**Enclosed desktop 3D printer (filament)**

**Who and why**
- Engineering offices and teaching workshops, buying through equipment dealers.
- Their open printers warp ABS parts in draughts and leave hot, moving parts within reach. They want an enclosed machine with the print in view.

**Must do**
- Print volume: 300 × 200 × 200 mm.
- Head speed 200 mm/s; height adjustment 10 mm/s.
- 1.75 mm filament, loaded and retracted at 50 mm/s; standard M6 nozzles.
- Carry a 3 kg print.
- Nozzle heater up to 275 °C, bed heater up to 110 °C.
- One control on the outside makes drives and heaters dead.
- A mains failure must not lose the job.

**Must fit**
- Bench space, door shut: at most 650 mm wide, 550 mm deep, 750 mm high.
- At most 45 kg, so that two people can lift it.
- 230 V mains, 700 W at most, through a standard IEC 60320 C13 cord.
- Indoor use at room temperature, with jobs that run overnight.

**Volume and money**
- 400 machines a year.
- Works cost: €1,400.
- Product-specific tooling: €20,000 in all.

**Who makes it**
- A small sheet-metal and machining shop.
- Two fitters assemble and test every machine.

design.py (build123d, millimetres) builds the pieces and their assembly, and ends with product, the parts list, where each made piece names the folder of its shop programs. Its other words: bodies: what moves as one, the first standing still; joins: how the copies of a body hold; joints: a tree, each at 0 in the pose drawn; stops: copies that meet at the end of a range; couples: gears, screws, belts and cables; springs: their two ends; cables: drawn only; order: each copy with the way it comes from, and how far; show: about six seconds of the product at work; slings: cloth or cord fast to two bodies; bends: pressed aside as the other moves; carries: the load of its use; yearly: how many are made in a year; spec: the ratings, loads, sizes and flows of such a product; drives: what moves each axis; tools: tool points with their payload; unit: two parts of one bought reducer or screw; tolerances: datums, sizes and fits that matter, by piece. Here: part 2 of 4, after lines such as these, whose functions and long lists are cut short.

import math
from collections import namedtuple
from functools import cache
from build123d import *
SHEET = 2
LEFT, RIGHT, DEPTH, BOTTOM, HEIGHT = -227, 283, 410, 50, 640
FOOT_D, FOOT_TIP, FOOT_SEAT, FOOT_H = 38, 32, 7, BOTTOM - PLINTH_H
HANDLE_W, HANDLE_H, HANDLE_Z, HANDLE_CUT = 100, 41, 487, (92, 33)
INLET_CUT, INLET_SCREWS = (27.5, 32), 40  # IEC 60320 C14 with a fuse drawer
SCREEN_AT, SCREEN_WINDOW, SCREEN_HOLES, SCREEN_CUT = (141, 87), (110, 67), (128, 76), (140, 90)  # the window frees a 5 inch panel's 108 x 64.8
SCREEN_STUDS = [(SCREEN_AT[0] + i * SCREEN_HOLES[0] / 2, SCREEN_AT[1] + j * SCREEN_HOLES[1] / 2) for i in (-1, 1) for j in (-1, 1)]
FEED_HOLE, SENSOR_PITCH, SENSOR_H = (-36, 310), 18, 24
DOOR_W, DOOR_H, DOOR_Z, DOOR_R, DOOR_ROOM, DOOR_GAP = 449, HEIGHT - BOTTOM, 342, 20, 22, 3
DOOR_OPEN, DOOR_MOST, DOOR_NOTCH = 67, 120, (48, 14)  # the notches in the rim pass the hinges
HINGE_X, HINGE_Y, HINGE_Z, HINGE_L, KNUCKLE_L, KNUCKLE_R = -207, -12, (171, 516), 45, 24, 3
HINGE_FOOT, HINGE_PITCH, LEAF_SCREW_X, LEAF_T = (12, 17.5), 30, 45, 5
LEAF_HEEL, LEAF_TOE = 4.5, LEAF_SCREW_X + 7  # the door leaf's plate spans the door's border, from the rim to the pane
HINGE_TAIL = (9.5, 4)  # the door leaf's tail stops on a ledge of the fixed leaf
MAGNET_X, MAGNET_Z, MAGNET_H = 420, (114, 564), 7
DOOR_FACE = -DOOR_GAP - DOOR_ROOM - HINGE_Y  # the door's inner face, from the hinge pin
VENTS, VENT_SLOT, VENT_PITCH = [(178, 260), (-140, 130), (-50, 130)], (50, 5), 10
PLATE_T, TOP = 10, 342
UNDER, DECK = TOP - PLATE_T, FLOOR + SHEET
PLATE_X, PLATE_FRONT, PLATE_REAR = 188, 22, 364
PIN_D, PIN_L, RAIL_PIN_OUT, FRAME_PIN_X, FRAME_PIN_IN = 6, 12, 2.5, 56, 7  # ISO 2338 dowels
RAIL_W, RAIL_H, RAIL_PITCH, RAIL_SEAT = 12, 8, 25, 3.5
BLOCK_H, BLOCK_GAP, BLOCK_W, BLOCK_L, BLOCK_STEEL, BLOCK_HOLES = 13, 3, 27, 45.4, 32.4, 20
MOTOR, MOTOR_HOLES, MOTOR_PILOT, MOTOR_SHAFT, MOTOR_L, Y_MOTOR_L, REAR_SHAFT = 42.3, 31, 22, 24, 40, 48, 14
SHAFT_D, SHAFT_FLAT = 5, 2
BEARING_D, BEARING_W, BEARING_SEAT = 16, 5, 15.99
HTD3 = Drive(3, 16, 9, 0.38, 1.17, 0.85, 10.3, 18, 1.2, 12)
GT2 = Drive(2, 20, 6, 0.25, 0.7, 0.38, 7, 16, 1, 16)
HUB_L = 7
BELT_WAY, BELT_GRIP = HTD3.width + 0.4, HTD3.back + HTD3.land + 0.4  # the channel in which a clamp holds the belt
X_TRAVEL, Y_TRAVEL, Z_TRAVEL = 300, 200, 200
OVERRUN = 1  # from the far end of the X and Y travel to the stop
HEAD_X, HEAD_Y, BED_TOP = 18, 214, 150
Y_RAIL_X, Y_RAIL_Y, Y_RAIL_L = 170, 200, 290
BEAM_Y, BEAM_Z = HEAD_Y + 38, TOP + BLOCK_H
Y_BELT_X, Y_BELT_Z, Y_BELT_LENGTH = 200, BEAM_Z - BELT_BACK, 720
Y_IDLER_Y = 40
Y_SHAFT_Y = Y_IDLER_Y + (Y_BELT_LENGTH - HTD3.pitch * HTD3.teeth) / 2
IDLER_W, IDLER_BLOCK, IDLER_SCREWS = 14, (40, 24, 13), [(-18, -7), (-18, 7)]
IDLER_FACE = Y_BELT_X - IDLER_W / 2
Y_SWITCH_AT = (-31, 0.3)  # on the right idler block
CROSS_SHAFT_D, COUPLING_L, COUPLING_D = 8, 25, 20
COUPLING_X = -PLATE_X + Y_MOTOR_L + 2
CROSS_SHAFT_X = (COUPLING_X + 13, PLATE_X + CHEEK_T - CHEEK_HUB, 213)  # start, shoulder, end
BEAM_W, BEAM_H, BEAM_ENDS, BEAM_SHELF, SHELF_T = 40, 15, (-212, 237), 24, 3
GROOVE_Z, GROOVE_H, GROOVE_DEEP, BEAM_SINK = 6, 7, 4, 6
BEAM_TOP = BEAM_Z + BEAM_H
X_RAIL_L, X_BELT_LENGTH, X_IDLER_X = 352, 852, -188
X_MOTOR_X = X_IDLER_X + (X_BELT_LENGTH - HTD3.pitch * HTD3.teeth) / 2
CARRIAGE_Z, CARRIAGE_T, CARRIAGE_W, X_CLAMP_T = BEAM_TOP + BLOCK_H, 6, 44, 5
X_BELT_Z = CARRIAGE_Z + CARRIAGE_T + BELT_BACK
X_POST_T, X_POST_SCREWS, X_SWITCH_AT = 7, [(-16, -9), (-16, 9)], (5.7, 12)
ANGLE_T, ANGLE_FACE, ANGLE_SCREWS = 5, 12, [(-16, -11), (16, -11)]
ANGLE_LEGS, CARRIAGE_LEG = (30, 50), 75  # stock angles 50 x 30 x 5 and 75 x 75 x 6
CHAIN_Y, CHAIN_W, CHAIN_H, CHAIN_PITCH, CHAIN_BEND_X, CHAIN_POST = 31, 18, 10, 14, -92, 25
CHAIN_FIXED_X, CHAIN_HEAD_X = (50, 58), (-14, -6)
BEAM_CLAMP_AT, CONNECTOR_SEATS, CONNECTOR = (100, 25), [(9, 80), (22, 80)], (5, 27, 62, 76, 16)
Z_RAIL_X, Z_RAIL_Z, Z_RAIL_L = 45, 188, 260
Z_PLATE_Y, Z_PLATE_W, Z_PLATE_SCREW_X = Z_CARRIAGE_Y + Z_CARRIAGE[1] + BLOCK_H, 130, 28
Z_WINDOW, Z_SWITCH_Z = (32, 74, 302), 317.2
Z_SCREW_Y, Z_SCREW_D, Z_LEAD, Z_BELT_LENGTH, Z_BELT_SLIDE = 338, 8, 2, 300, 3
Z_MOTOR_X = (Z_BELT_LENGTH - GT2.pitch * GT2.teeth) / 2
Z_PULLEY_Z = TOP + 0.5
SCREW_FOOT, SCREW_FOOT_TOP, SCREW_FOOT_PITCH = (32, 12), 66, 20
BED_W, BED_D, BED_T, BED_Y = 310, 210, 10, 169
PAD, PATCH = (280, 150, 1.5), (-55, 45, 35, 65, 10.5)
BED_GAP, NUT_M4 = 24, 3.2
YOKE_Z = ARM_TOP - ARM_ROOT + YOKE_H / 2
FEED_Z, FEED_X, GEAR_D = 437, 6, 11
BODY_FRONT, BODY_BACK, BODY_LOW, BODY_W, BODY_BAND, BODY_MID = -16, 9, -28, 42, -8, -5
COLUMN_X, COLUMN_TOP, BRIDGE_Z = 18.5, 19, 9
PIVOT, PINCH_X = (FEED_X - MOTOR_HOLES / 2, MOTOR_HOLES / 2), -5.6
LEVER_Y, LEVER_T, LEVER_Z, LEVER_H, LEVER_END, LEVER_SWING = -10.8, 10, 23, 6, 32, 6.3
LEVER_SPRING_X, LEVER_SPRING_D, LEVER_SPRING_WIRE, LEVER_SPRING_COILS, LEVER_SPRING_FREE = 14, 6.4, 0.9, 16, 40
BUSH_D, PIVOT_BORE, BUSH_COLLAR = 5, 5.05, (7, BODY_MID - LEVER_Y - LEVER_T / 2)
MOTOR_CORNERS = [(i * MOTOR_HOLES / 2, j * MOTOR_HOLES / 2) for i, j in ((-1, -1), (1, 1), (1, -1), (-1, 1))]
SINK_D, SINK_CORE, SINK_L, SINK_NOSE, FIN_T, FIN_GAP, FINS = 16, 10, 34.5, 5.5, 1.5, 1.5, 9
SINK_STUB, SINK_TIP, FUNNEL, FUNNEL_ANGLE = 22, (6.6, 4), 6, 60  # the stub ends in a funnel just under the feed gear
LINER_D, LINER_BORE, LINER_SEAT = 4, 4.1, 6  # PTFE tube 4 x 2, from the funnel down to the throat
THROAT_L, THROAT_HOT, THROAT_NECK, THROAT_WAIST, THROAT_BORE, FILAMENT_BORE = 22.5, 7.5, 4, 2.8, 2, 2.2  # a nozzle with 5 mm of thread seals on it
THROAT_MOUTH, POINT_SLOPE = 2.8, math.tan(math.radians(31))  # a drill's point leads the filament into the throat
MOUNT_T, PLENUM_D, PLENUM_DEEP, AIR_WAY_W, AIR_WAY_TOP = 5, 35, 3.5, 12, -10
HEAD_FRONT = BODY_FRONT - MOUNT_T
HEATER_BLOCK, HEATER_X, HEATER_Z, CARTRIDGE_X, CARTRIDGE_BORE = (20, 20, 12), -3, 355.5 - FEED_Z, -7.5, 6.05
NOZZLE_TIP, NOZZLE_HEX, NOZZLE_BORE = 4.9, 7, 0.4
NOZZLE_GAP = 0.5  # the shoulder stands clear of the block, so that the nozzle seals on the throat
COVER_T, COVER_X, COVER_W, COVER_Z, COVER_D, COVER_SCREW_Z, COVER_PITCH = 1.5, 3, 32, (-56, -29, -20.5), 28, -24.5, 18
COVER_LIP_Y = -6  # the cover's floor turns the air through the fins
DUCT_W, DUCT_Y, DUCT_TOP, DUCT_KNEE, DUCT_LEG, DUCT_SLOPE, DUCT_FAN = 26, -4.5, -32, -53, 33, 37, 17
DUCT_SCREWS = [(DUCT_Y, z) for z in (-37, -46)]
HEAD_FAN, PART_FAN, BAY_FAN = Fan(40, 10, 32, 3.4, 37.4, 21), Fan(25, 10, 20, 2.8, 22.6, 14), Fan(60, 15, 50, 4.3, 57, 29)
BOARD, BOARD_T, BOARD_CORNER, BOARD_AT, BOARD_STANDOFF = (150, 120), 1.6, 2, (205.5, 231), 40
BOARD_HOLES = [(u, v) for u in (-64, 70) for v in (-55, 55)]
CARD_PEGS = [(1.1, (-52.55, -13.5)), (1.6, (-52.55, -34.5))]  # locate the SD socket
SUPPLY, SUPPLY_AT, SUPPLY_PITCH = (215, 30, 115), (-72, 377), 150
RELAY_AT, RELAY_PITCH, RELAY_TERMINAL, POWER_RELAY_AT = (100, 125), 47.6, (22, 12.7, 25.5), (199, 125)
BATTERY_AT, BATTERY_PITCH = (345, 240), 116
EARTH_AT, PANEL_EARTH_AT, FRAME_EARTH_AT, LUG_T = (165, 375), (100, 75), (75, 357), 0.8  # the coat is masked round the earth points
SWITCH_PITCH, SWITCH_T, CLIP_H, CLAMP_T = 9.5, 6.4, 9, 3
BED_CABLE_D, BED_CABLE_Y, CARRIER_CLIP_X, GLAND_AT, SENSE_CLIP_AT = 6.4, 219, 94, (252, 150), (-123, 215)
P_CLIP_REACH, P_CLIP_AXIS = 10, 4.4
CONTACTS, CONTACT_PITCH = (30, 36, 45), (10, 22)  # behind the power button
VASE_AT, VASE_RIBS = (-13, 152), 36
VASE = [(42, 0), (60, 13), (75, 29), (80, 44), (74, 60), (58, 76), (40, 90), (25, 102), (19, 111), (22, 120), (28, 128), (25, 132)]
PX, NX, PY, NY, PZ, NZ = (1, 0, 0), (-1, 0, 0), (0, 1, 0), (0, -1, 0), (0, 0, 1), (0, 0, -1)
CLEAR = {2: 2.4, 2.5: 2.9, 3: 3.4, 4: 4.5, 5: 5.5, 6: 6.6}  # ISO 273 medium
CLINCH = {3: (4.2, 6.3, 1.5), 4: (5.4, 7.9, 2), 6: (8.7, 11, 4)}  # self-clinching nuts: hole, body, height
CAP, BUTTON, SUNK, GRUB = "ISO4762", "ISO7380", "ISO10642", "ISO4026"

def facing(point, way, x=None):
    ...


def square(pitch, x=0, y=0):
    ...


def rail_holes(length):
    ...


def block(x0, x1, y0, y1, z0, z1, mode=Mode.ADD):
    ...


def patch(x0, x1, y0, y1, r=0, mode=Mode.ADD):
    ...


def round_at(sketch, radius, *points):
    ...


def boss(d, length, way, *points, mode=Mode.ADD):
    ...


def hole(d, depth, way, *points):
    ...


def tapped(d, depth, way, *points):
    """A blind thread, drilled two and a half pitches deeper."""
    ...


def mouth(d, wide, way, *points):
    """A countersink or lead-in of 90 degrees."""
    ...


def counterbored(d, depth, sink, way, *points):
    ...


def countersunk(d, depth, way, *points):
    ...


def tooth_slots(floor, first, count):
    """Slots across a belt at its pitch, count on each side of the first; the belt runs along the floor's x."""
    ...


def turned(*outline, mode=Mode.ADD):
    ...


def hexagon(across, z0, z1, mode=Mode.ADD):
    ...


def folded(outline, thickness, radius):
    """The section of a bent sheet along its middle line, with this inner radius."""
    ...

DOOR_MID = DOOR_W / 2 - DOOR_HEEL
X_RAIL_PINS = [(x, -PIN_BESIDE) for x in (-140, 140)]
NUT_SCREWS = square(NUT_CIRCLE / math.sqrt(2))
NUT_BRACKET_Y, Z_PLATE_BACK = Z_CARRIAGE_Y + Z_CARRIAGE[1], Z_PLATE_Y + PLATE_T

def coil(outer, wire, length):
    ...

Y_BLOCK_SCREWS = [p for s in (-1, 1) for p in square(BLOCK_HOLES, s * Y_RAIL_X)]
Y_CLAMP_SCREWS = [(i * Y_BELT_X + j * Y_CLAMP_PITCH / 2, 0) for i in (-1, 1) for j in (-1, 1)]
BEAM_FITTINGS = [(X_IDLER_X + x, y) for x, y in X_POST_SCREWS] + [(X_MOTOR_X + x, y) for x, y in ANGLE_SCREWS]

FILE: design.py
def beam_section():
    front, back = -BEAM_W / 2, BEAM_W / 2
    with BuildSketch() as section:
        patch(front, back, 0, BEAM_H)
        patch(back, back + BEAM_SHELF, BEAM_H - SHELF_T, BEAM_H)  # the drag chain lies on this shelf
        patch(back + BEAM_SHELF - 2.5, back + BEAM_SHELF, BEAM_H, BEAM_H + 3)
        patch(front, front + GROOVE_DEEP, GROOVE_Z - GROOVE_H / 2, GROOVE_Z + GROOVE_H / 2, mode=Mode.SUBTRACT)
    return section.sketch


def make_beam():
    with BuildPart() as beam:
        with BuildSketch(Plane.YZ.offset(BEAM_ENDS[0])):
            add(beam_section())
        extrude(amount=BEAM_ENDS[1] - BEAM_ENDS[0])
        tapped(3, 8, NZ, *[(x, 0, BEAM_H) for x in rail_holes(X_RAIL_L)], *[(x, y, BEAM_H) for x, y in BEAM_FITTINGS])
        counterbored(3, BEAM_H, BEAM_SINK, NZ, *[(x, y, BEAM_H) for x, y in Y_BLOCK_SCREWS + Y_CLAMP_SCREWS])
        hole(3, SHELF_T, NZ, *[(x, CHAIN_Y, BEAM_H) for x in CHAIN_FIXED_X], (*BEAM_CLAMP_AT, BEAM_H))
        hole(PIN_D, BEAM_H, NZ, *[(x, y, BEAM_H) for x, y in X_RAIL_PINS])
        tapped(3, 7, PY, (Y_RAIL_X, GROOVE_DEEP - BEAM_W / 2, GROOVE_Z))
    return beam.part


X_AXLE_Z = X_BELT_Z - BEAM_TOP
X_POST_FRONT = -IDLER_W / 2 - X_POST_T


def make_idler_post():
    """Its origin is on the beam's top, under the idler's middle."""
    with BuildPart() as post:
        with BuildSketch():
            patch(-24, 9, X_POST_FRONT, -X_POST_FRONT)
            with Locations(*X_POST_SCREWS):
                SlotCenterToCenter(4, CLEAR[3], mode=Mode.SUBTRACT)
        extrude(amount=ANGLE_T)
        block(-8, 9, X_POST_FRONT, -IDLER_W / 2, ANGLE_T, X_AXLE_Z + 6)
        hole(5, X_POST_T, PY, (0, X_POST_FRONT, X_AXLE_Z))
        hole(2, X_POST_T, PY, *[(X_SWITCH_AT[0], X_POST_FRONT, X_SWITCH_AT[1] + s * SWITCH_PITCH / 2) for s in (-1, 1)])
    return post.part


def angle_section():
    with BuildSketch() as section:
        patch(ANGLE_FACE - ANGLE_LEGS[0], ANGLE_FACE, 0, ANGLE_T)
        patch(ANGLE_FACE - ANGLE_T, ANGLE_FACE, 0, ANGLE_LEGS[1])
    return section.sketch


def make_motor_angle():
    with BuildPart() as angle:
        with BuildSketch(Plane.YZ):
            add(angle_section())
        extrude(amount=CARRIAGE_W / 2, both=True)
        hole(MOTOR_PILOT + 0.1, ANGLE_T, NY, (0, ANGLE_FACE, X_AXLE_Z))
        mouth(MOTOR_PILOT + 0.1, MOTOR_PILOT + 0.9, NY, (0, ANGLE_FACE, X_AXLE_Z))
        hole(CLEAR[3], ANGLE_T, NY, *[(x, ANGLE_FACE, X_AXLE_Z + z) for x, z in MOTOR_CORNERS])
        hole(CLEAR[3], ANGLE_T, PZ, *ANGLE_SCREWS)
    return angle.part


# ---------------------------------------------------------------- head

RAIL_BEHIND, CARRIAGE_LOW = BEAM_Y - HEAD_Y, CARRIAGE_Z - FEED_Z
CARRIAGE_TOP, MOTOR_FACE = CARRIAGE_LOW + CARRIAGE_T, BODY_BACK + CARRIAGE_T
CHAIN_SEATS = [(x, RAIL_BEHIND + CHAIN_Y) for x in CHAIN_HEAD_X]
FEED_SCREWS = [(FEED_X - MOTOR_HOLES / 2, -MOTOR_HOLES / 2), (FEED_X + MOTOR_HOLES / 2, -MOTOR_HOLES / 2), PIVOT]
HEAD_FAN_SCREWS = [(FEED_X + s * HEAD_FAN.pitch / 2, s * HEAD_FAN.pitch / 2) for s in (-1, 1)]
COVER_SCREWS = [(COVER_X + s * COVER_PITCH / 2, COVER_SCREW_Z) for s in (-1, 1)]


def carriage_section():
    with BuildSketch() as section:
        patch(BODY_BACK, BODY_BACK + CARRIAGE_LEG, CARRIAGE_LOW, CARRIAGE_TOP)
        patch(BODY_BACK, MOTOR_FACE, CARRIAGE_LOW, CARRIAGE_LOW + CARRIAGE_LEG)
    return section.sketch


CARRIAGE_ENDS = (-CARRIAGE_W / 2, FEED_X + BODY_W / 2)
X_STOP_AT = (CARRIAGE_ENDS[1], RAIL_BEHIND + ANGLE_FACE - ANGLE_T / 2, CARRIAGE_LOW + CARRIAGE_T / 2)  # it meets the motor angle
X_STOP_L = X_MOTOR_X - CARRIAGE_W / 2 - X_TRAVEL / 2 - OVERRUN - CARRIAGE_ENDS[1]


def make_head_carriage():
    with BuildPart() as carriage:
        with BuildSketch(Plane.YZ.offset(CARRIAGE_ENDS[0])):
            add(carriage_section())
        extrude(amount=CARRIAGE_ENDS[1] - CARRIAGE_ENDS[0])
        hole(MOTOR_PILOT + 0.1, CARRIAGE_T, NY, (FEED_X, MOTOR_FACE, 0))
        mouth(MOTOR_PILOT + 0.1, MOTOR_PILOT + 0.9, NY, (FEED_X, MOTOR_FACE, 0))
        hole(CLEAR[3], CARRIAGE_T, PY, *[(x, BODY_BACK, z) for x, z in FEED_SCREWS])
        hole(CLEAR[3], CARRIAGE_T, PZ, *[(x, y, CARRIAGE_LOW) for x, y in square(BLOCK_HOLES, 0, RAIL_BEHIND)])
        hole(3, CARRIAGE_T, PZ, *[(x, y, CARRIAGE_LOW) for x, y in CHAIN_SEATS + CONNECTOR_SEATS])
        tapped(3, 7, NX, X_STOP_AT)
    return carriage.part


def make_x_belt_clamp():
    with BuildPart() as clamp:
        with BuildSketch():
            RectangleRounded(BLOCK_HOLES + 10, BLOCK_HOLES + 10, 2)
        extrude(amount=X_CLAMP_T)
        block(-BLOCK_HOLES, BLOCK_HOLES, -BELT_WAY / 2, BELT_WAY / 2, 0, BELT_GRIP, Mode.SUBTRACT)
        hole(CLEAR[3], X_CLAMP_T, PZ, *square(BLOCK_HOLES))
        tooth_slots(Plane.XY.offset(BELT_GRIP), (X_IDLER_X - HEAD_X) % HTD3.pitch, 4)
    return clamp.part


def air_way(mode=Mode.ADD):
    """The section of the channel that leads the head fan's air down to the sink."""
    patch(COVER_X - AIR_WAY_W / 2, COVER_X + AIR_WAY_W / 2, BODY_LOW - 5, AIR_WAY_TOP, 2.2, mode)


def make_extruder_body():
    left, right, top, pocket_floor = FEED_X - BODY_W / 2, FEED_X + BODY_W / 2, BODY_W / 2, 5
    with BuildPart() as body:
        with BuildSketch(Plane.XZ.offset(-BODY_FRONT)):
            patch(left, right, BODY_LOW, COLUMN_TOP)
        extrude(amount=BODY_FRONT - BODY_BACK)
        block(left, right, BODY_MID, BODY_BACK, COLUMN_TOP, top)
        with BuildSketch(Plane.XZ.offset(-BODY_FRONT)):
            air_way()
        extrude(amount=BODY_FRONT - BODY_MID + 1.5, mode=Mode.SUBTRACT)
        with BuildSketch(Plane.XZ.offset(-BODY_FRONT)):  # room for the lever
            patch(left - 5, COLUMN_X, BODY_BAND, top + 5, r=2.2)
        extrude(amount=BODY_FRONT - BODY_MID, mode=Mode.SUBTRACT)
        with BuildSketch(Plane.XZ.offset(-BODY_MID)):  # pocket of gear and idler
            patch(left - 5, FEED_X + 8, BODY_BAND, BRIDGE_Z, r=3.2)
        extrude(amount=BODY_MID - pocket_floor, mode=Mode.SUBTRACT)
        hole(GEAR_D + 2, BODY_BACK - pocket_floor, NY, (FEED_X, BODY_BACK, 0))
        hole(CLEAR[3], BODY_BACK - BODY_FRONT, PY, *[(x, BODY_FRONT, z) for x, z in FEED_SCREWS])
        hole(6.5, 5, PY, (FEED_SCREWS[0][0], BODY_FRONT, FEED_SCREWS[0][1]))
        tapped(3, 8, PY, *[(x, BODY_FRONT, z) for x, z in COVER_SCREWS])
        tapped(3, 10, NZ, (LEVER_SPRING_X, LEVER_Y, BODY_BAND))
        hole(8, BODY_BAND - BODY_LOW, PZ, (0, 0, BODY_LOW))
        tapped(5, 5, NZ, (0, 0, top))
        hole(FILAMENT_BORE, top - BRIDGE_Z, NZ, (0, 0, top))
    return body.part


def make_fan_mount():
    """Lies on the extruder body and shuts the lever's room, so that all of the fan's air goes down to the sink."""
    with BuildPart() as mount:
        with BuildSketch(Plane.XZ.offset(-HEAD_FRONT)):
            patch(FEED_X - BODY_W / 2, FEED_X + BODY_W / 2, BODY_LOW, HEAD_FAN.side / 2, r=2)
            air_way(Mode.SUBTRACT)
        extrude(amount=-MOUNT_T)
        hole(PLENUM_D, PLENUM_DEEP, PY, (FEED_X, HEAD_FRONT, 0))
        countersunk(3, MOUNT_T, PY, *[(x, HEAD_FRONT, z) for x, z in FEED_SCREWS[1:]])
        hole(3, MOUNT_T, PY, *[(x, HEAD_FRONT, z) for x, z in HEAD_FAN_SCREWS])
        hole(CLEAR[3], MOUNT_T, PY, *[(x, HEAD_FRONT, z) for x, z in COVER_SCREWS])
    return mount.part


def make_feed_lever():
    back = LEVER_Y + LEVER_T / 2
    with BuildPart() as lever:
        with BuildSketch(Plane.XZ.offset(-back)) as outline:
            patch(PIVOT[0] - 5, PINCH_X + 4, -4.5, LEVER_Z + LEVER_H)
            patch(PIVOT[0] - 5, LEVER_END, LEVER_Z, LEVER_Z + LEVER_H)
            round_at(outline, 3.2, (PINCH_X + 4, LEVER_Z), (PIVOT[0] - 5, LEVER_Z + LEVER_H), (PIVOT[0] - 5, -4.5), (PINCH_X + 4, -4.5))
            round_at(outline, 2, (LEVER_END, LEVER_Z), (LEVER_END, LEVER_Z + LEVER_H))
        extrude(amount=LEVER_T)
        boss(5.2, -2 - back, PY, (PINCH_X, back, 0))
        hole(PIVOT_BORE, LEVER_T, NY, (PIVOT[0], back, PIVOT[1]))
        tapped(3, 8, NY, (PINCH_X, -2, 0))
        hole(4.8, LEVER_H, PZ, (LEVER_SPRING_X - 0.5, LEVER_Y, LEVER_Z))
    return lever.part


BUSH_L = BODY_MID - BODY_FRONT


def make_lever_bush():
    r, (wide, collar) = BUSH_D / 2, BUSH_COLLAR
    with BuildPart() as bush:
        turned((CLEAR[3] / 2, 0), (wide / 2, 0), (wide / 2, collar), (r, collar), (r, BUSH_L - 0.3), (r - 0.3, BUSH_L), (CLEAR[3] / 2, BUSH_L))
    return bush.part


def make_lever_spring():
    return coil(LEVER_SPRING_D, LEVER_SPRING_WIRE, LEVER_Z - BODY_BAND)


GEAR_L, GEAR_TEETH_L, GEAR_SCREW_Z = 11, 6, 8.5


def make_feed_gear():
    """Knurled over its first 6 mm; a set screw in the hub bears on the motor's flat."""
    with BuildPart() as gear:
        turned((SHAFT_D / 2, 0), (GEAR_D / 2 - 0.3, 0), (GEAR_D / 2, 0.3), (GEAR_D / 2, GEAR_L), (SHAFT_D / 2, GEAR_L))
        hole(3, GEAR_D / 2, PX, (0, 0, GEAR_SCREW_Z))
    return gear.part


SINK_THREAD = THROAT_L - THROAT_HOT - THROAT_NECK - (BODY_LOW - SINK_L - HEATER_Z - HEATER_BLOCK[2] - THROAT_NECK)
FIN_GROOVES = [SINK_NOSE + 2 + k * (FIN_T + FIN_GAP) for k in range(FINS)]
SINK_TOP, FUNNEL_SLOPE = SINK_L + SINK_STUB, 1 / math.tan(math.radians(FUNNEL_ANGLE / 2))
LINER_L = SINK_TOP - LINER_SEAT - SINK_THREAD


def make_heat_sink():
    """Its origin is the lower face; the M8 stub screws through the extruder body, and catches the filament in its funnel."""
    r, bore, tip, tip_z, seat = SINK_D / 2, THROAT_BORE / 2, SINK_TIP[0] / 2, SINK_TOP - SINK_TIP[1], SINK_TOP - LINER_SEAT
    with BuildPart() as sink:
        turned((LINER_BORE / 2, 0), (SINK_CORE / 2, 0), (SINK_CORE / 2, SINK_NOSE), (r, SINK_NOSE), (r, SINK_L),
               (3.1, SINK_L), (3.1, SINK_L + 2), (4, SINK_L + 2), (4, tip_z - (4 - tip)), (tip, tip_z), (tip, SINK_TOP),
               (FUNNEL / 2, SINK_TOP), (bore, SINK_TOP - (FUNNEL / 2 - bore) * FUNNEL_SLOPE),
               (bore, seat + (LINER_BORE / 2 - bore) * POINT_SLOPE), (LINER_BORE / 2, seat))
        with BuildSketch(Plane.XZ):
            for z in FIN_GROOVES:
                patch(SINK_CORE / 2, r, z, z + FIN_GAP)
        revolve(axis=Axis.Z, mode=Mode.SUBTRACT)
        tapped(6, SINK_THREAD + 1, PZ, (0, 0, 0))
    return sink.part


def make_throat():
    cold, bore, waist = THROAT_HOT + THROAT_NECK, THROAT_BORE / 2, THROAT_WAIST / 2
    with BuildPart() as throat:
        turned((bore, 0), (2.4, 0), (3, 0.6), (3, THROAT_HOT), (waist, THROAT_HOT), (waist, cold), (3, cold), (3, THROAT_L - 0.6), (2.4, THROAT_L),
               (THROAT_MOUTH / 2, THROAT_L), (bore, THROAT_L - (THROAT_MOUTH / 2 - bore) * POINT_SLOPE))
    return throat.part


def make_heater_block():
    wide, deep, high = HEATER_BLOCK
    with BuildPart() as part:
        block(HEATER_X - wide / 2, HEATER_X + wide / 2, -deep / 2, deep / 2, 0, high)
        hole(6, high, PZ, (0, 0, 0))
        hole(CARTRIDGE_BORE, deep, PY, (CARTRIDGE_X, -deep / 2, high / 2))
        hole(3, high / 2, NZ, (CARTRIDGE_X, -5, high))
        tapped(3, 5, NX, (HEATER_X + wide / 2, -6.5, high / 2))
    return part.part


NOZZLE_L, NOZZLE_FLATS, NOZZLE_LAND = HEATER_BLOCK[2] - THROAT_HOT + NOZZLE_GAP, 3, 1


def make_nozzle():
    """M6 nozzle for 1.75 filament; its origin is the shoulder."""
    with BuildPart() as nozzle:
        turned((NOZZLE_BORE / 2, -NOZZLE_TIP), (0.6, -NOZZLE_TIP), (2.5, -NOZZLE_FLATS), (NOZZLE_HEX, -NOZZLE_FLATS), (NOZZLE_HEX, 0), (2.3, 0),
               (2.3, 1), (3, 1),
               (3, NOZZLE_L - 0.6), (2.4, NOZZLE_L), (THROAT_BORE / 2, NOZZLE_L), (THROAT_BORE / 2, NOZZLE_LAND + 0.48 - NOZZLE_TIP),
               (NOZZLE_BORE / 2, NOZZLE_LAND - NOZZLE_TIP))
        hexagon(NOZZLE_HEX, -NOZZLE_TIP, NOZZLE_L, Mode.INTERSECT)
    return nozzle.part


def make_vent_cover():
    low, shoulder, top = COVER_Z
    face, side = HEAD_FRONT - COVER_T / 2, (COVER_W - COVER_T) / 2
    tab, floor = COVER_W / 2 - 2 * COVER_T - 0.5, low - 1.5 * COVER_T
    vents = [(COVER_X + s * x, low + 4.5 + 5.5 * k) for s in (-1, 1) for k, x in enumerate((8.5, 5.5, 7.5, 5.5, 8.5))]
    with BuildPart() as cover:
        with BuildSketch(Plane.XY.offset(low + 0.5)):
            add(folded([(COVER_X + x, face + y) for x, y in ((-side, COVER_D), (-side, 0), (side, 0), (side, COVER_D))], COVER_T, COVER_T))
        extrude(amount=shoulder - low - 0.5)
        with BuildSketch(Plane.YZ.offset(COVER_X)):
            add(folded([(face, top), (face, floor), (COVER_LIP_Y, floor)], COVER_T, COVER_T))
        extrude(amount=tab, both=True)
        hole(2.2, COVER_T, NY, *[(x, HEAD_FRONT, z) for x, z in vents])
        hole(CLEAR[3], COVER_T, NY, *[(x, HEAD_FRONT, z) for x, z in COVER_SCREWS])
        hole(CLINCH[3][0], COVER_T, PX, *[(COVER_X - COVER_W / 2, y, z) for y, z in DUCT_SCREWS])
    return cover.part


DUCT_X = COVER_X - COVER_W / 2 - COVER_T / 2
DUCT_DOWN = Vector(-math.cos(math.radians(DUCT_SLOPE)), 0, -math.sin(math.radians(DUCT_SLOPE)))
DUCT_OUT = Vector(DUCT_DOWN.Z, 0, -DUCT_DOWN.X)
PART_FAN_SEAT = facing(Vector(DUCT_X, DUCT_Y, DUCT_KNEE) + DUCT_DOWN * (DUCT_FAN + 2) + DUCT_OUT * COVER_T / 2, DUCT_OUT, PY)
PART_FAN_SCREWS = [(s * PART_FAN.pitch / 2, s * PART_FAN.pitch / 2) for s in (-1, 1)]


def make_fan_bracket():
    tip = Vector(DUCT_X, 0, DUCT_KNEE) + DUCT_DOWN * DUCT_LEG
    with BuildPart() as bracket:
        with BuildSketch(Plane.XZ.offset(-DUCT_Y)):
            add(folded([(DUCT_X, DUCT_TOP), (DUCT_X, DUCT_KNEE), (tip.X, tip.Z)], COVER_T, COVER_T))
        extrude(amount=DUCT_W / 2, both=True)
        hole(CLEAR[3], COVER_T, NX, *[(DUCT_X + COVER_T / 2, y, z) for y, z in DUCT_SCREWS])
        hole(PART_FAN.bore - 1, COVER_T, -DUCT_OUT, PART_FAN_SEAT.position)
        hole(CLEAR[2.5], COVER_T, -DUCT_OUT, *[(PART_FAN_SEAT * Pos(p)).position for p in PART_FAN_SCREWS])
    return bracket.part


def make_main_board():
    with BuildPart() as board:
        with BuildSketch():
            RectangleRounded(*BOARD, BOARD_CORNER)
        extrude(amount=BOARD_T)
        hole(3.2, BOARD_T, PZ, *BOARD_HOLES)
        for d, at in CARD_PEGS:
            hole(d, BOARD_T, PZ, at)
    return board.part


def make_vase():
    with BuildPart() as vase:
        for r, z in VASE:
            with BuildSketch(Plane.XY.offset(z)):
                with BuildLine():
                    Spline(*[Vector(r * (0.93 if k % 2 else 1), 0).rotate(Axis.Z, k * 180 / VASE_RIBS) for k in range(2 * VASE_RIBS)], periodic=True)
                make_face()
        loft()
        turned((0, 4), *[(0.93 * r - 3, max(z, 4)) for r, z in VASE[:-2]], (0, VASE[-3][1]), mode=Mode.SUBTRACT)
        hole(1.5 * VASE[-1][0], 1.5, NZ, (0, 0, VASE[-1][1]))
    return vase.part


# ---------------------------------------------------------------- bought parts


@cache
def make_screw(kind, d, length):
    """The origin is the face that bears on the work, or the top of a sunk head or set screw."""
    r, tip, key = d / 2, 0.12 * d, {2: 1.5, 2.5: 1.5, 3: 2, 4: 2.5, 5: 3, 6: 4}[d]
    across = {2: 3.8, 3: 5.5, 4: 7, 5: 8.5, 6: 10}.get(d, 0) / 2
    head = {CAP: [(r, 0), (across, 0), (across, 0.9 * d), (across - 0.1 * d, d), (0, d)],
            BUTTON: [(r, 0), (0.95 * d, 0), (0.95 * d, 0.08 * d), (0.86 * d, 0.22 * d), (0.65 * d, 0.43 * d), (0.39 * d, 0.55 * d), (0, 0.55 * d)],
            SUNK: [(r, -0.62 * d), (1.12 * d, 0), (0, 0)],
            GRUB: [(r, 0), (0, 0)]}[kind]
    top = head[-1][1]
    with BuildPart() as screw:
        turned((0, -length), (r - tip, -length), (r, tip - length), *head)
        hexagon({CAP: 0.8 * d, GRUB: d / 2}.get(kind, key), top - 0.42 * d, top, Mode.SUBTRACT)
    return screw.part


@cache
def make_nut(d):
    across, high = {2.5: (5, 2), 3: (5.5, 2.4), 4: (7, NUT_M4), 6: (10, 3), 12: (18, 6)}[d]
    with BuildPart() as nut:
        hexagon(across, 0, high)
        hole(d, high, PZ, (0, 0, 0))
    return nut.part


@cache
def make_standoff(d, length, stud):
    with BuildPart() as standoff:
        hexagon({3: 5.5, 4: 7}[d], 0, length)
        hole(d, min(10, length), NZ, (0, 0, length))
        boss(d, stud, NZ, (0, 0, 0)) if stud else hole(d, 10, PZ, (0, 0, 0))
    return standoff.part


def make_rod(d, length):
    with BuildPart() as rod:
        boss(d, abs(length), PZ if length > 0 else NZ, (0, 0, 0))
    return rod.part


def make_dowel():
    with BuildPart() as dowel:
        boss(PIN_D, PIN_L, PZ, (0, 0, 0))
        chamfer(dowel.edges().filter_by(GeomType.CIRCLE), 0.6)
    return dowel.part


def make_ring(bore, outside, width):
    with BuildPart() as ring:
        boss(outside, width, PZ, (0, 0, 0))
        hole(bore, width, PZ, (0, 0, 0))
    return ring.part


@cache
def make_clinch_nut(d):
    shank, body, high = CLINCH[d]
    with BuildPart() as nut:
        turned((d / 2, -0.9), (shank / 2, -0.9), (shank / 2, 0), (body / 2, 0), (body / 2, high), (d / 2, high))
    return nut.part


def make_foot():
    with BuildPart() as foot:
        turned((3.2, 0), (FOOT_D / 2, 0), (FOOT_TIP / 2, -FOOT_H), (6.5, -FOOT_H), (6.5, -FOOT_SEAT), (3.2, -FOOT_SEAT))
        fillet(foot.edges().group_by(Axis.Z)[0].sort_by(SortBy.RADIUS)[-1], 3)
    return foot.part


def rail_bar(length, play):
    w, n, h = RAIL_W / 2 + play, RAIL_W / 2 - 1 + play, RAIL_H
    half = [(w, -play), (w, 0.45 * h), (n, 0.58 * h), (n, 0.68 * h), (w, 0.8 * h), (w, h + play)]
    with BuildPart() as bar:
        with BuildSketch(Plane.YZ):
            Polygon(*half, *[(-y, z) for y, z in half[::-1]], align=None)
        extrude(amount=length / 2, both=True)
    return bar.part

def make_rail(length):
    with BuildPart() as rail:
        add(rail_bar(length, 0))
        hole(3.5, RAIL_H, PZ, *[(x, 0, 0) for x in rail_holes(length)])
        hole(6, RAIL_H, PZ, *[(x, 0, RAIL_SEAT) for x in rail_holes(length)])
    return rail.part


def make_block():
    with BuildPart() as part:
        block(-BLOCK_STEEL / 2, BLOCK_STEEL / 2, -BLOCK_W / 2, BLOCK_W / 2, BLOCK_GAP, BLOCK_H)
        add(rail_bar(BLOCK_L, 0.03), mode=Mode.SUBTRACT)
        hole(3, 3.5, NZ, *[(x, y, BLOCK_H) for x, y in square(BLOCK_HOLES)])
    return part.part


def make_block_ends(inner, outer):
    with BuildPart() as ends:
        for s in (-1, 1):
            block(s * inner, s * outer, 0.4 - BLOCK_W / 2, BLOCK_W / 2 - 0.4, BLOCK_GAP, BLOCK_H - 0.5)
        add(rail_bar(BLOCK_L, 0.15), mode=Mode.SUBTRACT)
    return ends.part


def motor_length(z0, z1):
    with BuildPart() as part:
        block(-MOTOR / 2, MOTOR / 2, -MOTOR / 2, MOTOR / 2, z0, z1)
        chamfer(part.edges().filter_by(Axis.Z), 4.5)
    return part.part


def make_motor_caps(length):
    with BuildPart() as caps:
        add(motor_length(-8, 0))
        add(motor_length(-length, 9 - length))
        boss(MOTOR_PILOT, 2, PZ, (0, 0, 0))
        hole(SHAFT_D + 0.1, length + 2, NZ, (0, 0, 2))
        hole(3, 4.5, NZ, *MOTOR_CORNERS)
        hole(3, 4.5, PZ, *[(x, y, -length) for x, y in MOTOR_CORNERS])
        block(-8, 8, -MOTOR / 2, 6 - MOTOR / 2, 3 - length, 8 - length, Mode.SUBTRACT)  # socket of the keyed plug
    return caps.part


def make_motor_stator(length):
    with BuildPart() as stator:
        add(motor_length(9 - length, -8))
        hole(26, length, NZ, (0, 0, 0))
    return stator.part


def make_motor_shaft(length, rear=0):
    with BuildPart() as shaft:
        boss(SHAFT_D, MOTOR_SHAFT + length + (rear or -1), NZ, (0, 0, MOTOR_SHAFT))
        boss(25.6, length - 17.4, NZ, (0, 0, -8.2))  # the rotor
        block(SHAFT_FLAT, SHAFT_D, -SHAFT_D, SHAFT_D, 4, MOTOR_SHAFT, Mode.SUBTRACT)
        if rear:
            block(SHAFT_FLAT, SHAFT_D, -SHAFT_D, SHAFT_D, -length - rear, -length - 2, Mode.SUBTRACT)
    return shaft.part


def toothed_wheel(drive):
    """Teeth and flanges, centred on z = 0."""
    r = drive.pitch * drive.teeth / (2 * math.pi) - drive.land
    mouth_w, root_w, root = 0.34 * drive.pitch, 0.23 * drive.pitch, r - drive.tooth - 0.1
    with BuildPart() as wheel:
        with BuildSketch():
            Circle(r)
            with PolarLocations(0, drive.teeth):
                Polygon((r, -mouth_w), (r, mouth_w), (root, root_w), (root, -root_w), align=None, mode=Mode.SUBTRACT)
        extrude(amount=drive.face / 2, both=True)
        for s in (-1, 1):
            boss(drive.flange, drive.lip, (0, 0, s), (0, 0, s * drive.face / 2))
    return wheel.part


def hub_end(drive):
    return drive.face / 2 + drive.lip + HUB_L


def make_pulley(drive):
    """The hub lies toward -z, with one set screw along x and one along y."""
    with BuildPart() as pulley:
        add(toothed_wheel(drive))
        boss(drive.hub, HUB_L, PZ, (0, 0, -hub_end(drive)))
        hole(SHAFT_D, 2 * hub_end(drive), PZ, (0, 0, -hub_end(drive)))
        for way in (PX, PY):
            hole(3, drive.hub, way, (0, 0, HUB_L / 2 - hub_end(drive)))
    return pulley.part


def make_idler_wheel():
    with BuildPart() as wheel:
        add(toothed_wheel(HTD3))
        hole(8.1, IDLER_W, PZ, (0, 0, -IDLER_W / 2))
        hole(10.1, 6.2, PZ, (0, 0, -3.1))
    return wheel.part


def make_idler_hub():
    with BuildPart() as hub:
        boss(8, IDLER_W, PZ, (0, 0, -IDLER_W / 2))
        boss(10, 6, PZ, (0, 0, -3))
        hole(5.1, IDLER_W, PZ, (0, 0, -IDLER_W / 2))
    return hub.part


def make_belt(drive, length):
    """Endless, round two like pulleys: one at the origin, one along +x."""
    r, wrap_l = drive.pitch * drive.teeth / (2 * math.pi), drive.pitch * drive.teeth / 2
    span = length / 2 - wrap_l

    def point(s, out):
        half, s = divmod(s % length, length / 2)
        turn = max(s - span, 0) / r
        x, y = min(s, span) + (r + out) * math.sin(turn), (r + out) * math.cos(turn)
        return (span - x, -y) if half else (x, y)

    root, tip = (0.3 * drive.pitch, -drive.land), (0.18 * drive.pitch, -drive.land - drive.tooth)
    teeth = [point(k * drive.pitch + s * along, out) for k in range(length // drive.pitch) for s, (along, out) in ((-1, root), (-1, tip), (1, tip), (1, root))]
    with BuildPart() as belt:
        with BuildSketch():
            with Locations((span / 2, 0)):
                SlotCenterToCenter(span, 2 * (r + drive.back))
            Polygon(*teeth[::-1], align=None, mode=Mode.SUBTRACT)
        extrude(amount=drive.width / 2, both=True)
    return belt.part


COUPLING_SCREWS = [(6.8, -3, z) for z in (6, 19)]


def make_coupling():
    with BuildPart() as coupling:
        turned((SHAFT_D / 2, 0), (COUPLING_D / 2, 0), (COUPLING_D / 2, COUPLING_L), (CROSS_SHAFT_D / 2, COUPLING_L), (CROSS_SHAFT_D / 2, 13), (SHAFT_D / 2, 13))
        block(0, COUPLING_D, -0.5, 0.5, 0, COUPLING_L, Mode.SUBTRACT)
        hole(3, COUPLING_D, PY, *COUPLING_SCREWS)
        hole(CLEAR[3], 3, PY, *COUPLING_SCREWS)
        hole(5.8, COUPLING_D, NY, *COUPLING_SCREWS)
    return coupling.part


LEAD_SCREW_L = UNDER - SCREW_FOOT_TOP - 0.3


def make_lead_screw():
    r, j, top = Z_SCREW_D / 2, SHAFT_D / 2, Z_PULLEY_Z + 16 - SCREW_FOOT_TOP
    with BuildPart() as screw:
        turned((0, -7), (j - 0.4, -7), (j, -6.6), (j, 0), (r, 0), (r, LEAD_SCREW_L), (j, LEAD_SCREW_L), (j, top - 0.4), (j - 0.4, top), (0, top))
        block(SHAFT_FLAT, r, -r, r, top - 16, top, Mode.SUBTRACT)
    return screw.part


def make_lead_nut():
    """The flange's upper face is z = 0."""
    with BuildPart() as nut:
        turned((4.05, -5), (5.1, -5), (5.1, -3.5), (11, -3.5), (11, 0), (5.1, 0), (5.1, 10), (4.05, 10))
        hole(3.5, 3.5, NZ, *NUT_SCREWS)
    return nut.part


def make_knob():
    """Six lobes and an M4 bush; its seat is z = 0."""
    with BuildPart() as knob:
        with BuildSketch(Plane.XY.offset(-10)) as grip:
            Circle(14)
            with PolarLocations(15, 6):
                Circle(4, mode=Mode.SUBTRACT)
            fillet(grip.vertices(), 1.5)
        extrude(amount=-9)
        boss(17, 8, NZ, (0, 0, -2))
        boss(8, 2, NZ, (0, 0, 0))
        hole(4, 19, NZ, (0, 0, 0))
    return knob.part


def make_heating_pad():
    with BuildPart() as pad:
        with BuildSketch():
            RectangleRounded(*PAD[:2], 5)
        extrude(amount=-PAD[2])
        block(*PATCH[:4], -PATCH[4], 0)  # moulded over the cable's sheath, the thermistor and the fuses
    return pad.part


def make_fan_frame(fan):
    """The outlet lies on z = 0."""
    with BuildPart() as frame:
        with BuildSketch():
            RectangleRounded(fan.side, fan.side, (fan.side - fan.pitch) * 0.42)
            Circle(fan.bore / 2, mode=Mode.SUBTRACT)
        extrude(amount=fan.depth)
        with BuildSketch():
            Circle(fan.hub / 2)
            with PolarLocations(fan.bore / 4 + 0.2, 4):
                Rectangle(fan.bore / 2, 2)
        extrude(amount=2)
        hole(fan.hole, fan.depth, PZ, *square(fan.pitch))
    return frame.part


def make_fan_rotor(fan):
    middle, tall = fan.depth / 2 + 0.8, fan.depth - 3.4
    with BuildPart() as rotor:
        for k in range(7):
            with Locations(Rot(0, 0, k * 360 / 7) * Location((fan.bore / 4 + 2, 0, middle), (42, 0, 0))):
                Box(fan.bore / 2, 1.3 * tall, 0.8)
        boss(fan.bore - 1.2, fan.depth, PZ, (0, 0, 0), mode=Mode.INTERSECT)
        boss(fan.hub, fan.depth - 2.5, PZ, (0, 0, 2))
    return rotor.part


def make_switch():
    """Lies on z = 0, the origin midway between its holes, the lever toward +y."""
    with BuildPart() as switch:
        block(-9.9, 9.9, -2.9, 7.3, 0, SWITCH_T)
        for x in (-8, 0.8, 8):
            block(x - 0.25, x + 0.25, -6.5, -2.9, 1.6, 4.8)
        hole(2.35, SWITCH_T, PZ, *[(s * SWITCH_PITCH / 2, 0, 0) for s in (-1, 1)])
        add(make_switch_lever(), mode=Mode.SUBTRACT)
    return switch.part


def make_switch_lever():
    with BuildPart() as lever:
        with BuildSketch(Plane.XY.offset(1.4)):
            Polygon((-8.9, 1), (-8.6, 1), (-8.6, 7.6), (9.5, 11.4), (9.5, 11.7), (-8.9, 7.85), align=None)
        extrude(amount=3.6)
    return lever.part


def make_hinge_leaf():
    """The fixed leaf with the pin, which is the z axis; the front panel lies at +y."""
    with BuildPart() as leaf:
        block(*HINGE_FOOT, -KNUCKLE_R, -HINGE_Y, -HINGE_L / 2, HINGE_L / 2)
        block(2, HINGE_FOOT[0], -HINGE_Y - 2, -HINGE_Y, -HINGE_L / 2, HINGE_L / 2)  # sole
        block(HINGE_FOOT[0], HINGE_FOOT[1], -5.5, -KNUCKLE_R, -KNUCKLE_L / 2, KNUCKLE_L / 2)
        block(6, HINGE_FOOT[0], -5.5, -HINGE_TAIL[1] / 2, -KNUCKLE_L / 2, KNUCKLE_L / 2)  # ledge
        for s in (-1, 1):
            block(0, HINGE_FOOT[0], -KNUCKLE_R, KNUCKLE_R, s * (KNUCKLE_L / 2 + 0.1), s * HINGE_L / 2)
            boss(2 * KNUCKLE_R, (HINGE_L - KNUCKLE_L) / 2 - 0.1, (0, 0, -s), (0, 0, s * HINGE_L / 2))
        boss(3, HINGE_L + 4, PZ, (0, 0, -HINGE_L / 2 - 2))
        hole(3, 8, NY, *[(sum(HINGE_FOOT) / 2, -HINGE_Y, s * HINGE_PITCH / 2) for s in (-1, 1)])
    return leaf.part


def make_door_leaf():
    with BuildPart() as leaf:
        with BuildSketch():
            Circle(KNUCKLE_R)
            Polygon((-2, -1), (LEAF_HEEL, DOOR_FACE), (LEAF_TOE, DOOR_FACE), (LEAF_TOE, DOOR_FACE + LEAF_T), (6, DOOR_FACE + LEAF_T), (2, 1), align=None)
            Rectangle(*HINGE_TAIL, rotation=DOOR_MOST, align=(Align.MIN, Align.CENTER))
            Circle(1.55, mode=Mode.SUBTRACT)
        extrude(amount=KNUCKLE_L / 2, both=True)
        block(LEAF_HEEL, LEAF_TOE, DOOR_FACE, DOOR_FACE + LEAF_T, -HINGE_L / 2, HINGE_L / 2)
        hole(4, LEAF_T, PY, *[(LEAF_SCREW_X, DOOR_FACE, s * HINGE_PITCH / 2) for s in (-1, 1)])
    return leaf.part


def make_magnet():
    with BuildPart() as magnet:
        boss(20, MAGNET_H, PZ, (0, 0, 0))
        boss(4, 6, NZ, (0, 0, 0))
    return magnet.part


def make_handle(wall):
    """Its flange lies on the wall's outside, z = 0; four sprung barbs catch behind the wall."""
    wide, high = (size - 0.2 for size in HANDLE_CUT)
    with BuildPart() as handle:
        with BuildSketch():
            RectangleRounded(HANDLE_W, HANDLE_H, 4)
        extrude(amount=3)
        chamfer(handle.edges().group_by(Axis.Z)[-1], 1)
        with BuildSketch():
            RectangleRounded(wide, high, 2)
        extrude(amount=-26)
        with BuildSketch(Plane.XY.offset(3)):
            RectangleRounded(wide - 5, high - 5, 1.5)
        extrude(amount=-27, mode=Mode.SUBTRACT)
        for s in (-1, 1):
            with BuildSketch(Plane.YZ.offset(-25), Plane.YZ.offset(25)):
                Polygon((s * high / 2, -wall), (s * (high / 2 + 0.7), -wall), (s * high / 2, -wall - 4), align=None)
            extrude(amount=6, both=True)
    return handle.part


def make_button_body(barrel, head, high, depth, tabs=()):
    with BuildPart() as body:
        turned((0, -depth), (barrel / 2 - 1, -depth), (barrel / 2 - 1, -0.6 * depth), (barrel / 2, -0.6 * depth), (barrel / 2, 0), (head / 2, 0),
               (head / 2, high / 2), (head / 2 - high / 2, high), (0, high))
        hole(barrel / 2, 3, NZ, (0, 0, high))
        hole(barrel / 2 + 2, 1, NZ, (0, 0, high - 2))
        for x in tabs:
            block(x - 0.25, x + 0.25, -1.4, 1.4, -depth - 5, -depth)
    return body.part


def make_button_cap(barrel, d, high):
    with BuildPart() as cap:
        boss(d, high, PZ, (0, 0, 0))
        chamfer(cap.edges().group_by(Axis.Z)[-1], high / 3)
        boss(barrel / 2, 3, NZ, (0, 0, 0))
        boss(barrel / 2 + 2, 1, NZ, (0, 0, -2))
    return cap.part


def make_button_nut(barrel):
    with BuildPart() as nut:
        hexagon(barrel + 3, -3, 0)
        hole(barrel, 3, NZ, (0, 0, 0))
    return nut.part


INLET_TABS = [(7, 3), (-7, 3), (0, 7)]  # live, neutral, earth


def make_inlet():
    wide, high = (size - 0.3 for size in INLET_CUT)
    with BuildPart() as inlet:
        with BuildSketch() as flange:
            Polygon((25, -3), (25, 3), (15, 18), (-15, 18), (-25, 3), (-25, -3), (-15, -18), (15, -18), align=None)
            fillet(flange.vertices(), 4)
        extrude(amount=3)
        with BuildSketch():
            RectangleRounded(wide, high, 2)
        extrude(amount=-24)
        with BuildSketch(Plane.XY.offset(3)):
            Polygon((12.2, -3), (12.2, 8), (7, 13.2), (-7, 13.2), (-12.2, 8), (-12.2, -3), align=None)
        extrude(amount=-17, mode=Mode.SUBTRACT)
        block(-12, 12, -14.5, -6, 3, 4.5)  # fuse drawer
        for x, y in INLET_TABS:
            block(x - 1, x + 1, y - 2, y + 2, -14, -1)
            block(x - 0.4, x + 0.4, y - 3.15, y + 3.15, -32, -24)
        countersunk(3, 3, NZ, *[(s * INLET_SCREWS / 2, 0, 3) for s in (-1, 1)])
    return inlet.part


def make_inlet_boot():
    """Stretched by a twentieth over the inlet's body and tabs, whose seat is z = 0."""
    wide, high = (size - 1.7 for size in INLET_CUT)
    with BuildPart() as boot:
        for wall, mode in ((2, Mode.ADD), (0, Mode.SUBTRACT)):
            with BuildSketch(Plane.XY.offset(-10)):
                RectangleRounded(wide + 2 * wall, high + 2 * wall, 2 + wall)
            extrude(amount=-25 - wall, mode=mode)
        hole(3, 3, NZ, *[(x, y, -35) for x, y in INLET_TABS])
    return boot.part


def make_button_contacts():
    """Three contact blocks that clip onto the button's barrel; their terminals lie in wells, out of a finger's reach."""
    wide, high, deep = CONTACTS
    with BuildPart() as contacts:
        block(-wide / 2, wide / 2, -high / 2, high / 2, -deep, -14)
        hole(20, 8, NZ, (0, 0, -14))
        hole(5, 4, PZ, *[(i * CONTACT_PITCH[0], j * CONTACT_PITCH[1] / 2, -deep) for i in (-1, 0, 1) for j in (-1, 1)])
    return contacts.part


SCREEN_STACK = 6.6


def make_screen():
    """Its spacers end on z = 0, and keep the plate off the touch film."""
    with BuildPart() as screen:
        block(-60, 60, -37.5, 37.5, -5, -0.5)
        block(-68, 68, -42, 42, -SCREEN_STACK, -5)
        boss(5.5, 5, NZ, *[Vector(p) - Vector(SCREEN_AT) for p in SCREEN_STUDS])
        block(-10, 10, 30, 38, -SCREEN_STACK - 6, -SCREEN_STACK)  # keyed socket
        hole(3.2, SCREEN_STACK, NZ, *[Vector(p) - Vector(SCREEN_AT) for p in SCREEN_STUDS])
    return screen.part


def make_runout_sensor():
    with BuildPart() as sensor:
        block(-9, 9, -16, 16, -SENSOR_H, 0)
        fillet(sensor.edges().filter_by(Axis.Z), 2)
        hole(2.5, SENSOR_H, NZ, (0, 0, 0))
        hole(5, 5.5, PZ, (0, 0, -SENSOR_H))
        hole(3, 8, NZ, *[(0, s * SENSOR_PITCH / 2, 0) for s in (-1, 1)])
    return sensor.part


def make_eyelet():
    with BuildPart() as eyelet:
        turned((1.25, -SHEET), (2.7, -SHEET), (2.7, 0), (3.8, 0), (3.8, 0.5), (3.3, 1), (2.5, 1), (1.6, 0.3), (1.25, -0.7))
    return eyelet.part


def make_light_strip():
    with BuildPart() as strip:
        block(-6, 6, -110, 110, -3, 0)
        with GridLocations(0, 18, 1, 12):
            block(-2.5, 2.5, -2.5, 2.5, -4.5, -3)
    return strip.part


def make_loom_clip():
    with BuildPart() as clip:
        block(-10, 10, -10, 10, 0, 2)
        boss(16, 8, PY, (0, -4, CLIP_H))
        hole(12, 20, PY, (0, -10, CLIP_H))
    return clip.part


CLAMP_HOLES = [(s * MOTOR_HOLES / 2, 0) for s in (-1, 1)]


def make_loom_clamp():
    """A cushioned ring on a foot with two holes, drawn as the bundle spreads it."""
    with BuildPart() as clamp:
        with BuildSketch():
            RectangleRounded(MOTOR_HOLES + 9, 10, 2)
        extrude(amount=CLAMP_T)
        boss(13, 10, PY, (0, -5, CLIP_H))
        hole(9, 10, PY, (0, -5, CLIP_H))
        hole(CLEAR[3], CLAMP_T, PZ, *CLAMP_HOLES)
    return clamp.part


def make_head_connector():
    """In the head's coordinates, its foot on z = 0."""
    left, right, front, back, high = CONNECTOR
    with BuildPart() as connector:
        block(left, right, front, back, 0, high)
        block(left, right, back, back + 8, 0, 2)
        hole(CLEAR[3], 2, PZ, *CONNECTOR_SEATS)
    return connector.part


RUBBER_GROMMET_HOLE = 16  # hole in the panel
RUBBER_GROMMET_T = 1.5  # panel thickness
RUBBER_GROMMET_BORE = 12  # bore, for the cable
RUBBER_GROMMET_OD = 21  # flange diameter
RUBBER_GROMMET_F = 2  # flange thickness, each side
RUBBER_GROMMET_H = 5.5  # height over all
RUBBER_GROMMET_SKIN = 0  # skin that closes the bore at the outer face, 0 if open


def make_rubber_grommet_grommet():
    with BuildPart() as grommet:
        with Locations((0, 0, RUBBER_GROMMET_F / 2), (0, 0, -RUBBER_GROMMET_T - RUBBER_GROMMET_F / 2)):
            Cylinder(RUBBER_GROMMET_OD / 2, RUBBER_GROMMET_F)
        fillet(grommet.edges(), 0.4 * RUBBER_GROMMET_F)
        with Locations((0, 0, -RUBBER_GROMMET_T / 2)):
            Cylinder(RUBBER_GROMMET_HOLE / 2, RUBBER_GROMMET_T)  # the groove that the panel sits in
        with Locations((0, 0, RUBBER_GROMMET_F - RUBBER_GROMMET_SKIN)):
            Cylinder(RUBBER_GROMMET_BORE / 2, RUBBER_GROMMET_H - RUBBER_GROMMET_SKIN, align=(Align.CENTER, Align.CENTER, Align.MAX), mode=Mode.SUBTRACT)
        rims = grommet.edges().filter_by(GeomType.CIRCLE).filter_by(lambda e: abs(e.radius - RUBBER_GROMMET_BORE / 2) < 0.01).sort_by(Axis.Z)
        fillet(rims[:1] if RUBBER_GROMMET_SKIN else rims, 0.2 * RUBBER_GROMMET_F)
    return grommet.part


def make_gland():
    with BuildPart() as gland:
        turned((0, -8), (6, -8), (6, 5.5), (8.35, 5.5), (8.35, 16), (6, 22), (0, 22))
        hexagon(15, 0, 3.5)
        hole(BED_CABLE_D, 30, PZ, (0, 0, -8))
    return gland.part


def make_wire_clip():
    with BuildPart() as clip:
        block(-3.5, 3.5, -5, 5, 0, 4.5)
        hole(3, 10, PY, (0, -5, 2.2))
    return clip.part


def make_p_clip():
    """A clip of 6, drawn as its cable spreads it; its screw is the z axis, and the cable runs along y."""
    with BuildPart() as clip:
        block(-5, P_CLIP_REACH, -5, 5, 0, 2)
        boss(2 * P_CLIP_AXIS + 0.4, 10, PY, (P_CLIP_REACH, -5, P_CLIP_AXIS))
        block(0, 2 * P_CLIP_REACH, -5, 5, -1, 0, Mode.SUBTRACT)
        hole(BED_CABLE_D, 10, PY, (P_CLIP_REACH, -5, P_CLIP_AXIS))
        hole(CLEAR[3], 2, PZ, (0, 0, 0))
    return clip.part


def make_supply():
    """Stands on its long edge, the terminals toward +x."""
    long, thick, high = SUPPLY
    with BuildPart() as supply:
        block(-long / 2, long / 2, -thick / 2, thick / 2, 0, high)
        block(long / 2 - 17, long / 2, 0, thick / 2, 2, high - 2, Mode.SUBTRACT)
        for k in range(10):
            block(long / 2 - 15, long / 2 - 1, 0, 8, 14 + 9.5 * k, 15.2 + 9.5 * k)
        hole(56, 2, NY, (-50, thick / 2, high / 2))  # its fan
        hole(4, 5, PZ, *[(s * SUPPLY_PITCH / 2, 0, 0) for s in (-1, 1)])
    return supply.part


def make_terminal_cover():
    """Clips onto the barriers of the supply's terminals."""
    long, _, high = SUPPLY
    with BuildPart() as cover:
        block(long / 2 - 17, long / 2, 8, 9.5, 2, high - 2)
        block(long / 2 - 1, long / 2, 6, 8, 2, high - 2)
    return cover.part


def make_relay(*more_wells):
    """Its terminals lie in wells, out of a finger's reach."""
    x, y, z = RELAY_TERMINAL
    with BuildPart() as relay:
        block(-29, 29, -22.5, 22.5, 0, 29)
        for s in (-1, 1):
            block(s * 18, s * 29, -5.5, 5.5, 3, 29, Mode.SUBTRACT)
        hole(7, 29 - z, PZ, *[(i * x, j * y, z) for i, j in square(2) + list(more_wells)])
        hole(CLEAR[4], 3, PZ, *[(s * RELAY_PITCH / 2, 0, 0) for s in (-1, 1)])
    return relay.part


def make_battery():
    with BuildPart() as battery:
        block(-51, 51, -17, 17, 0, 34)
        fillet(battery.edges().filter_by(Axis.X).group_by(Axis.Z)[-1], 5)
        block(-64, 64, -8, 8, 0, 3)
        hole(CLEAR[4], 3, PZ, *[(s * BATTERY_PITCH / 2, 0, 0) for s in (-1, 1)])
    return battery.part


def make_earth_lug():
    with BuildPart() as lug:
        boss(8, LUG_T, PZ, (0, 0, 0))
        block(0, 14, -2, 2, 0, LUG_T)
        boss(4, 7, PX, (9, 0, 2))
        hole(4.3, LUG_T, PZ, (0, 0, 0))
    return lug.part


def make_tube_fitting():
    with BuildPart() as fitting:
        hexagon(8, 0, 4)
        turned((0, -4), (2.5, -4), (2.5, 0), (3.9, 0), (3.9, 12), (3, 12), (3, 13), (3.9, 13), (3.9, 14), (0, 14))
        hole(4.1, 12, NZ, (0, 0, 14))
        hole(2.5, 18, NZ, (0, 0, 14))
    return fitting.part


def make_thermistor():
    with BuildPart() as stud:
        hexagon(4, 0, 3)
        boss(3, 4, NZ, (0, 0, 0))
    return stud.part


CHAIN_LOW, CHAIN_HIGH = BEAM_TOP + CHAIN_H / 2, FEED_Z + CARRIAGE_TOP + CHAIN_POST + CHAIN_H / 2
CHAIN_R = (CHAIN_HIGH - CHAIN_LOW) / 2


def make_drag_chain():
    """Its origin is the middle of the bend; each end is an open bracket with two holes."""
    runs = {-1: [x - CHAIN_BEND_X for x in CHAIN_FIXED_X], 1: [HEAD_X + x - CHAIN_BEND_X for x in CHAIN_HEAD_X]}
    joints = [Location((0, 0, 0), (0, -turn, 0)) * Pos(0, 0, CHAIN_R) for turn in range(0, 181, 36)]
    joints += [Pos(x, 0, s * CHAIN_R) for s, holes in runs.items() for x in range(CHAIN_PITCH, holes[0] - 10, CHAIN_PITCH)]
    with BuildPart() as chain:
        for high, wide, mode in ((CHAIN_H, CHAIN_W, Mode.ADD), (CHAIN_H - 2.6, CHAIN_W - 4, Mode.SUBTRACT)):
            with BuildSketch(Plane.XZ):
                Circle(CHAIN_R + high / 2)
                Circle(CHAIN_R - high / 2, mode=Mode.SUBTRACT)
                patch(0, 50, -50, 50, mode=Mode.SUBTRACT)
                for s, holes in runs.items():
                    patch(0, holes[1] + 4, s * CHAIN_R - high / 2, s * CHAIN_R + high / 2)
            extrude(amount=wide / 2, both=True, mode=mode)
        with Locations(*joints):
            Box(7, CHAIN_W - 4, CHAIN_H + 4, mode=Mode.SUBTRACT)
            with Locations((0, -CHAIN_W / 2, 0), (0, CHAIN_W / 2, 0)):
                Box(1.2, 1.6, CHAIN_H + 4, mode=Mode.SUBTRACT)
        for s, holes in runs.items():
            block(holes[0] - 5, holes[1] + 4, 2 - CHAIN_W / 2, CHAIN_W / 2 - 2, s * CHAIN_R, s * CHAIN_R + CHAIN_H, Mode.SUBTRACT)
            hole(CLEAR[3], CHAIN_H / 2, NZ, *[(x, 0, s * CHAIN_R) for x in holes])
    return chain.part


# ---------------------------------------------------------------- where things sit

DOOR = Location((HINGE_X, HINGE_Y, 0), (0, 0, -DOOR_OPEN))
DOOR_TRAY = DOOR * facing((DOOR_MID, DOOR_FACE + DOOR_ROOM, DOOR_Z), NY, PX)
DOOR_IN = Vector(PY).rotate(Axis.Z, -DOOR_OPEN)
BEAM, HEAD, BED = Pos(0, BEAM_Y, BEAM_Z), Pos(HEAD_X, HEAD_Y, FEED_Z), Pos(0, BED_Y, BED_TOP)
X_MOTOR = facing((X_MOTOR_X, BEAM_Y + ANGLE_FACE, X_BELT_Z), NY, NX)
Y_MOTOR = facing((-PLATE_X, Y_SHAFT_Y, Y_BELT_Z), NX, NY)
Z_MOTOR = facing((Z_MOTOR_X, Z_SCREW_Y, UNDER), PZ, PY)
FEED_MOTOR = HEAD * facing((FEED_X, MOTOR_FACE, 0), NY, NX)
FEED_GEAR = HEAD * facing((FEED_X, -GEAR_TEETH_L / 2, 0), PY, NX)
X_PULLEY = facing((X_MOTOR_X, BEAM_Y, X_BELT_Z), PY, NX)
Y_PULLEYS = [facing((s * Y_BELT_X, Y_SHAFT_Y, Y_BELT_Z), (-s, 0, 0), PZ) for s in (-1, 1)]
Z_BELT_Z = Z_PULLEY_Z + hub_end(GT2)
Z_PULLEYS = [facing((x, Z_SCREW_Y, Z_BELT_Z), PZ, PY) for x in (Z_MOTOR_X, 0)]
COUPLING = facing((COUPLING_X, Y_SHAFT_Y, Y_BELT_Z), PX, PZ)
X_IDLER = facing((X_IDLER_X, BEAM_Y, X_BELT_Z), PY, PX)
Y_IDLERS = [facing((s * Y_BELT_X, Y_IDLER_Y, Y_BELT_Z), PX, PZ) for s in (-1, 1)]
BLOCKS = [facing((s * Z_RAIL_X, Z_PLATE_Y, YOKE_Z), NY, PZ) for s in (-1, 1)] + [facing((s * Y_RAIL_X, BEAM_Y, TOP), PZ, PY) for s in (-1, 1)] + [Pos(HEAD_X,
    BEAM_Y, BEAM_TOP)]
BEARINGS = [Pos(0, Z_SCREW_Y, UNDER), Pos(0, Z_SCREW_Y, SCREW_FOOT_TOP - BEARING_W), facing((CROSS_SHAFT_X[1], Y_SHAFT_Y, Y_BELT_Z), PX)]
PINCH = HEAD * facing((PINCH_X, -2, 0), PY)
SWITCHES = {"X": facing((X_IDLER_X + X_SWITCH_AT[0], BEAM_Y + X_POST_FRONT - SWITCH_T, BEAM_TOP + X_SWITCH_AT[1]), PY, PZ),
            "Y": Pos(IDLER_FACE + Y_SWITCH_AT[0], Y_IDLER_Y + Y_SWITCH_AT[1], TOP + IDLER_BLOCK[2]),
            "Z": facing((0, Z_PLATE_BACK, Z_SWITCH_Z), PY, PX)}
HEAD_FAN_SEAT, BAY_FAN_SEAT = HEAD * facing((FEED_X, HEAD_FRONT, 0), NY, PX), facing((VENTS[0][0], DEPTH - BAY_FAN.depth, VENTS[0][1]), PY, PX)
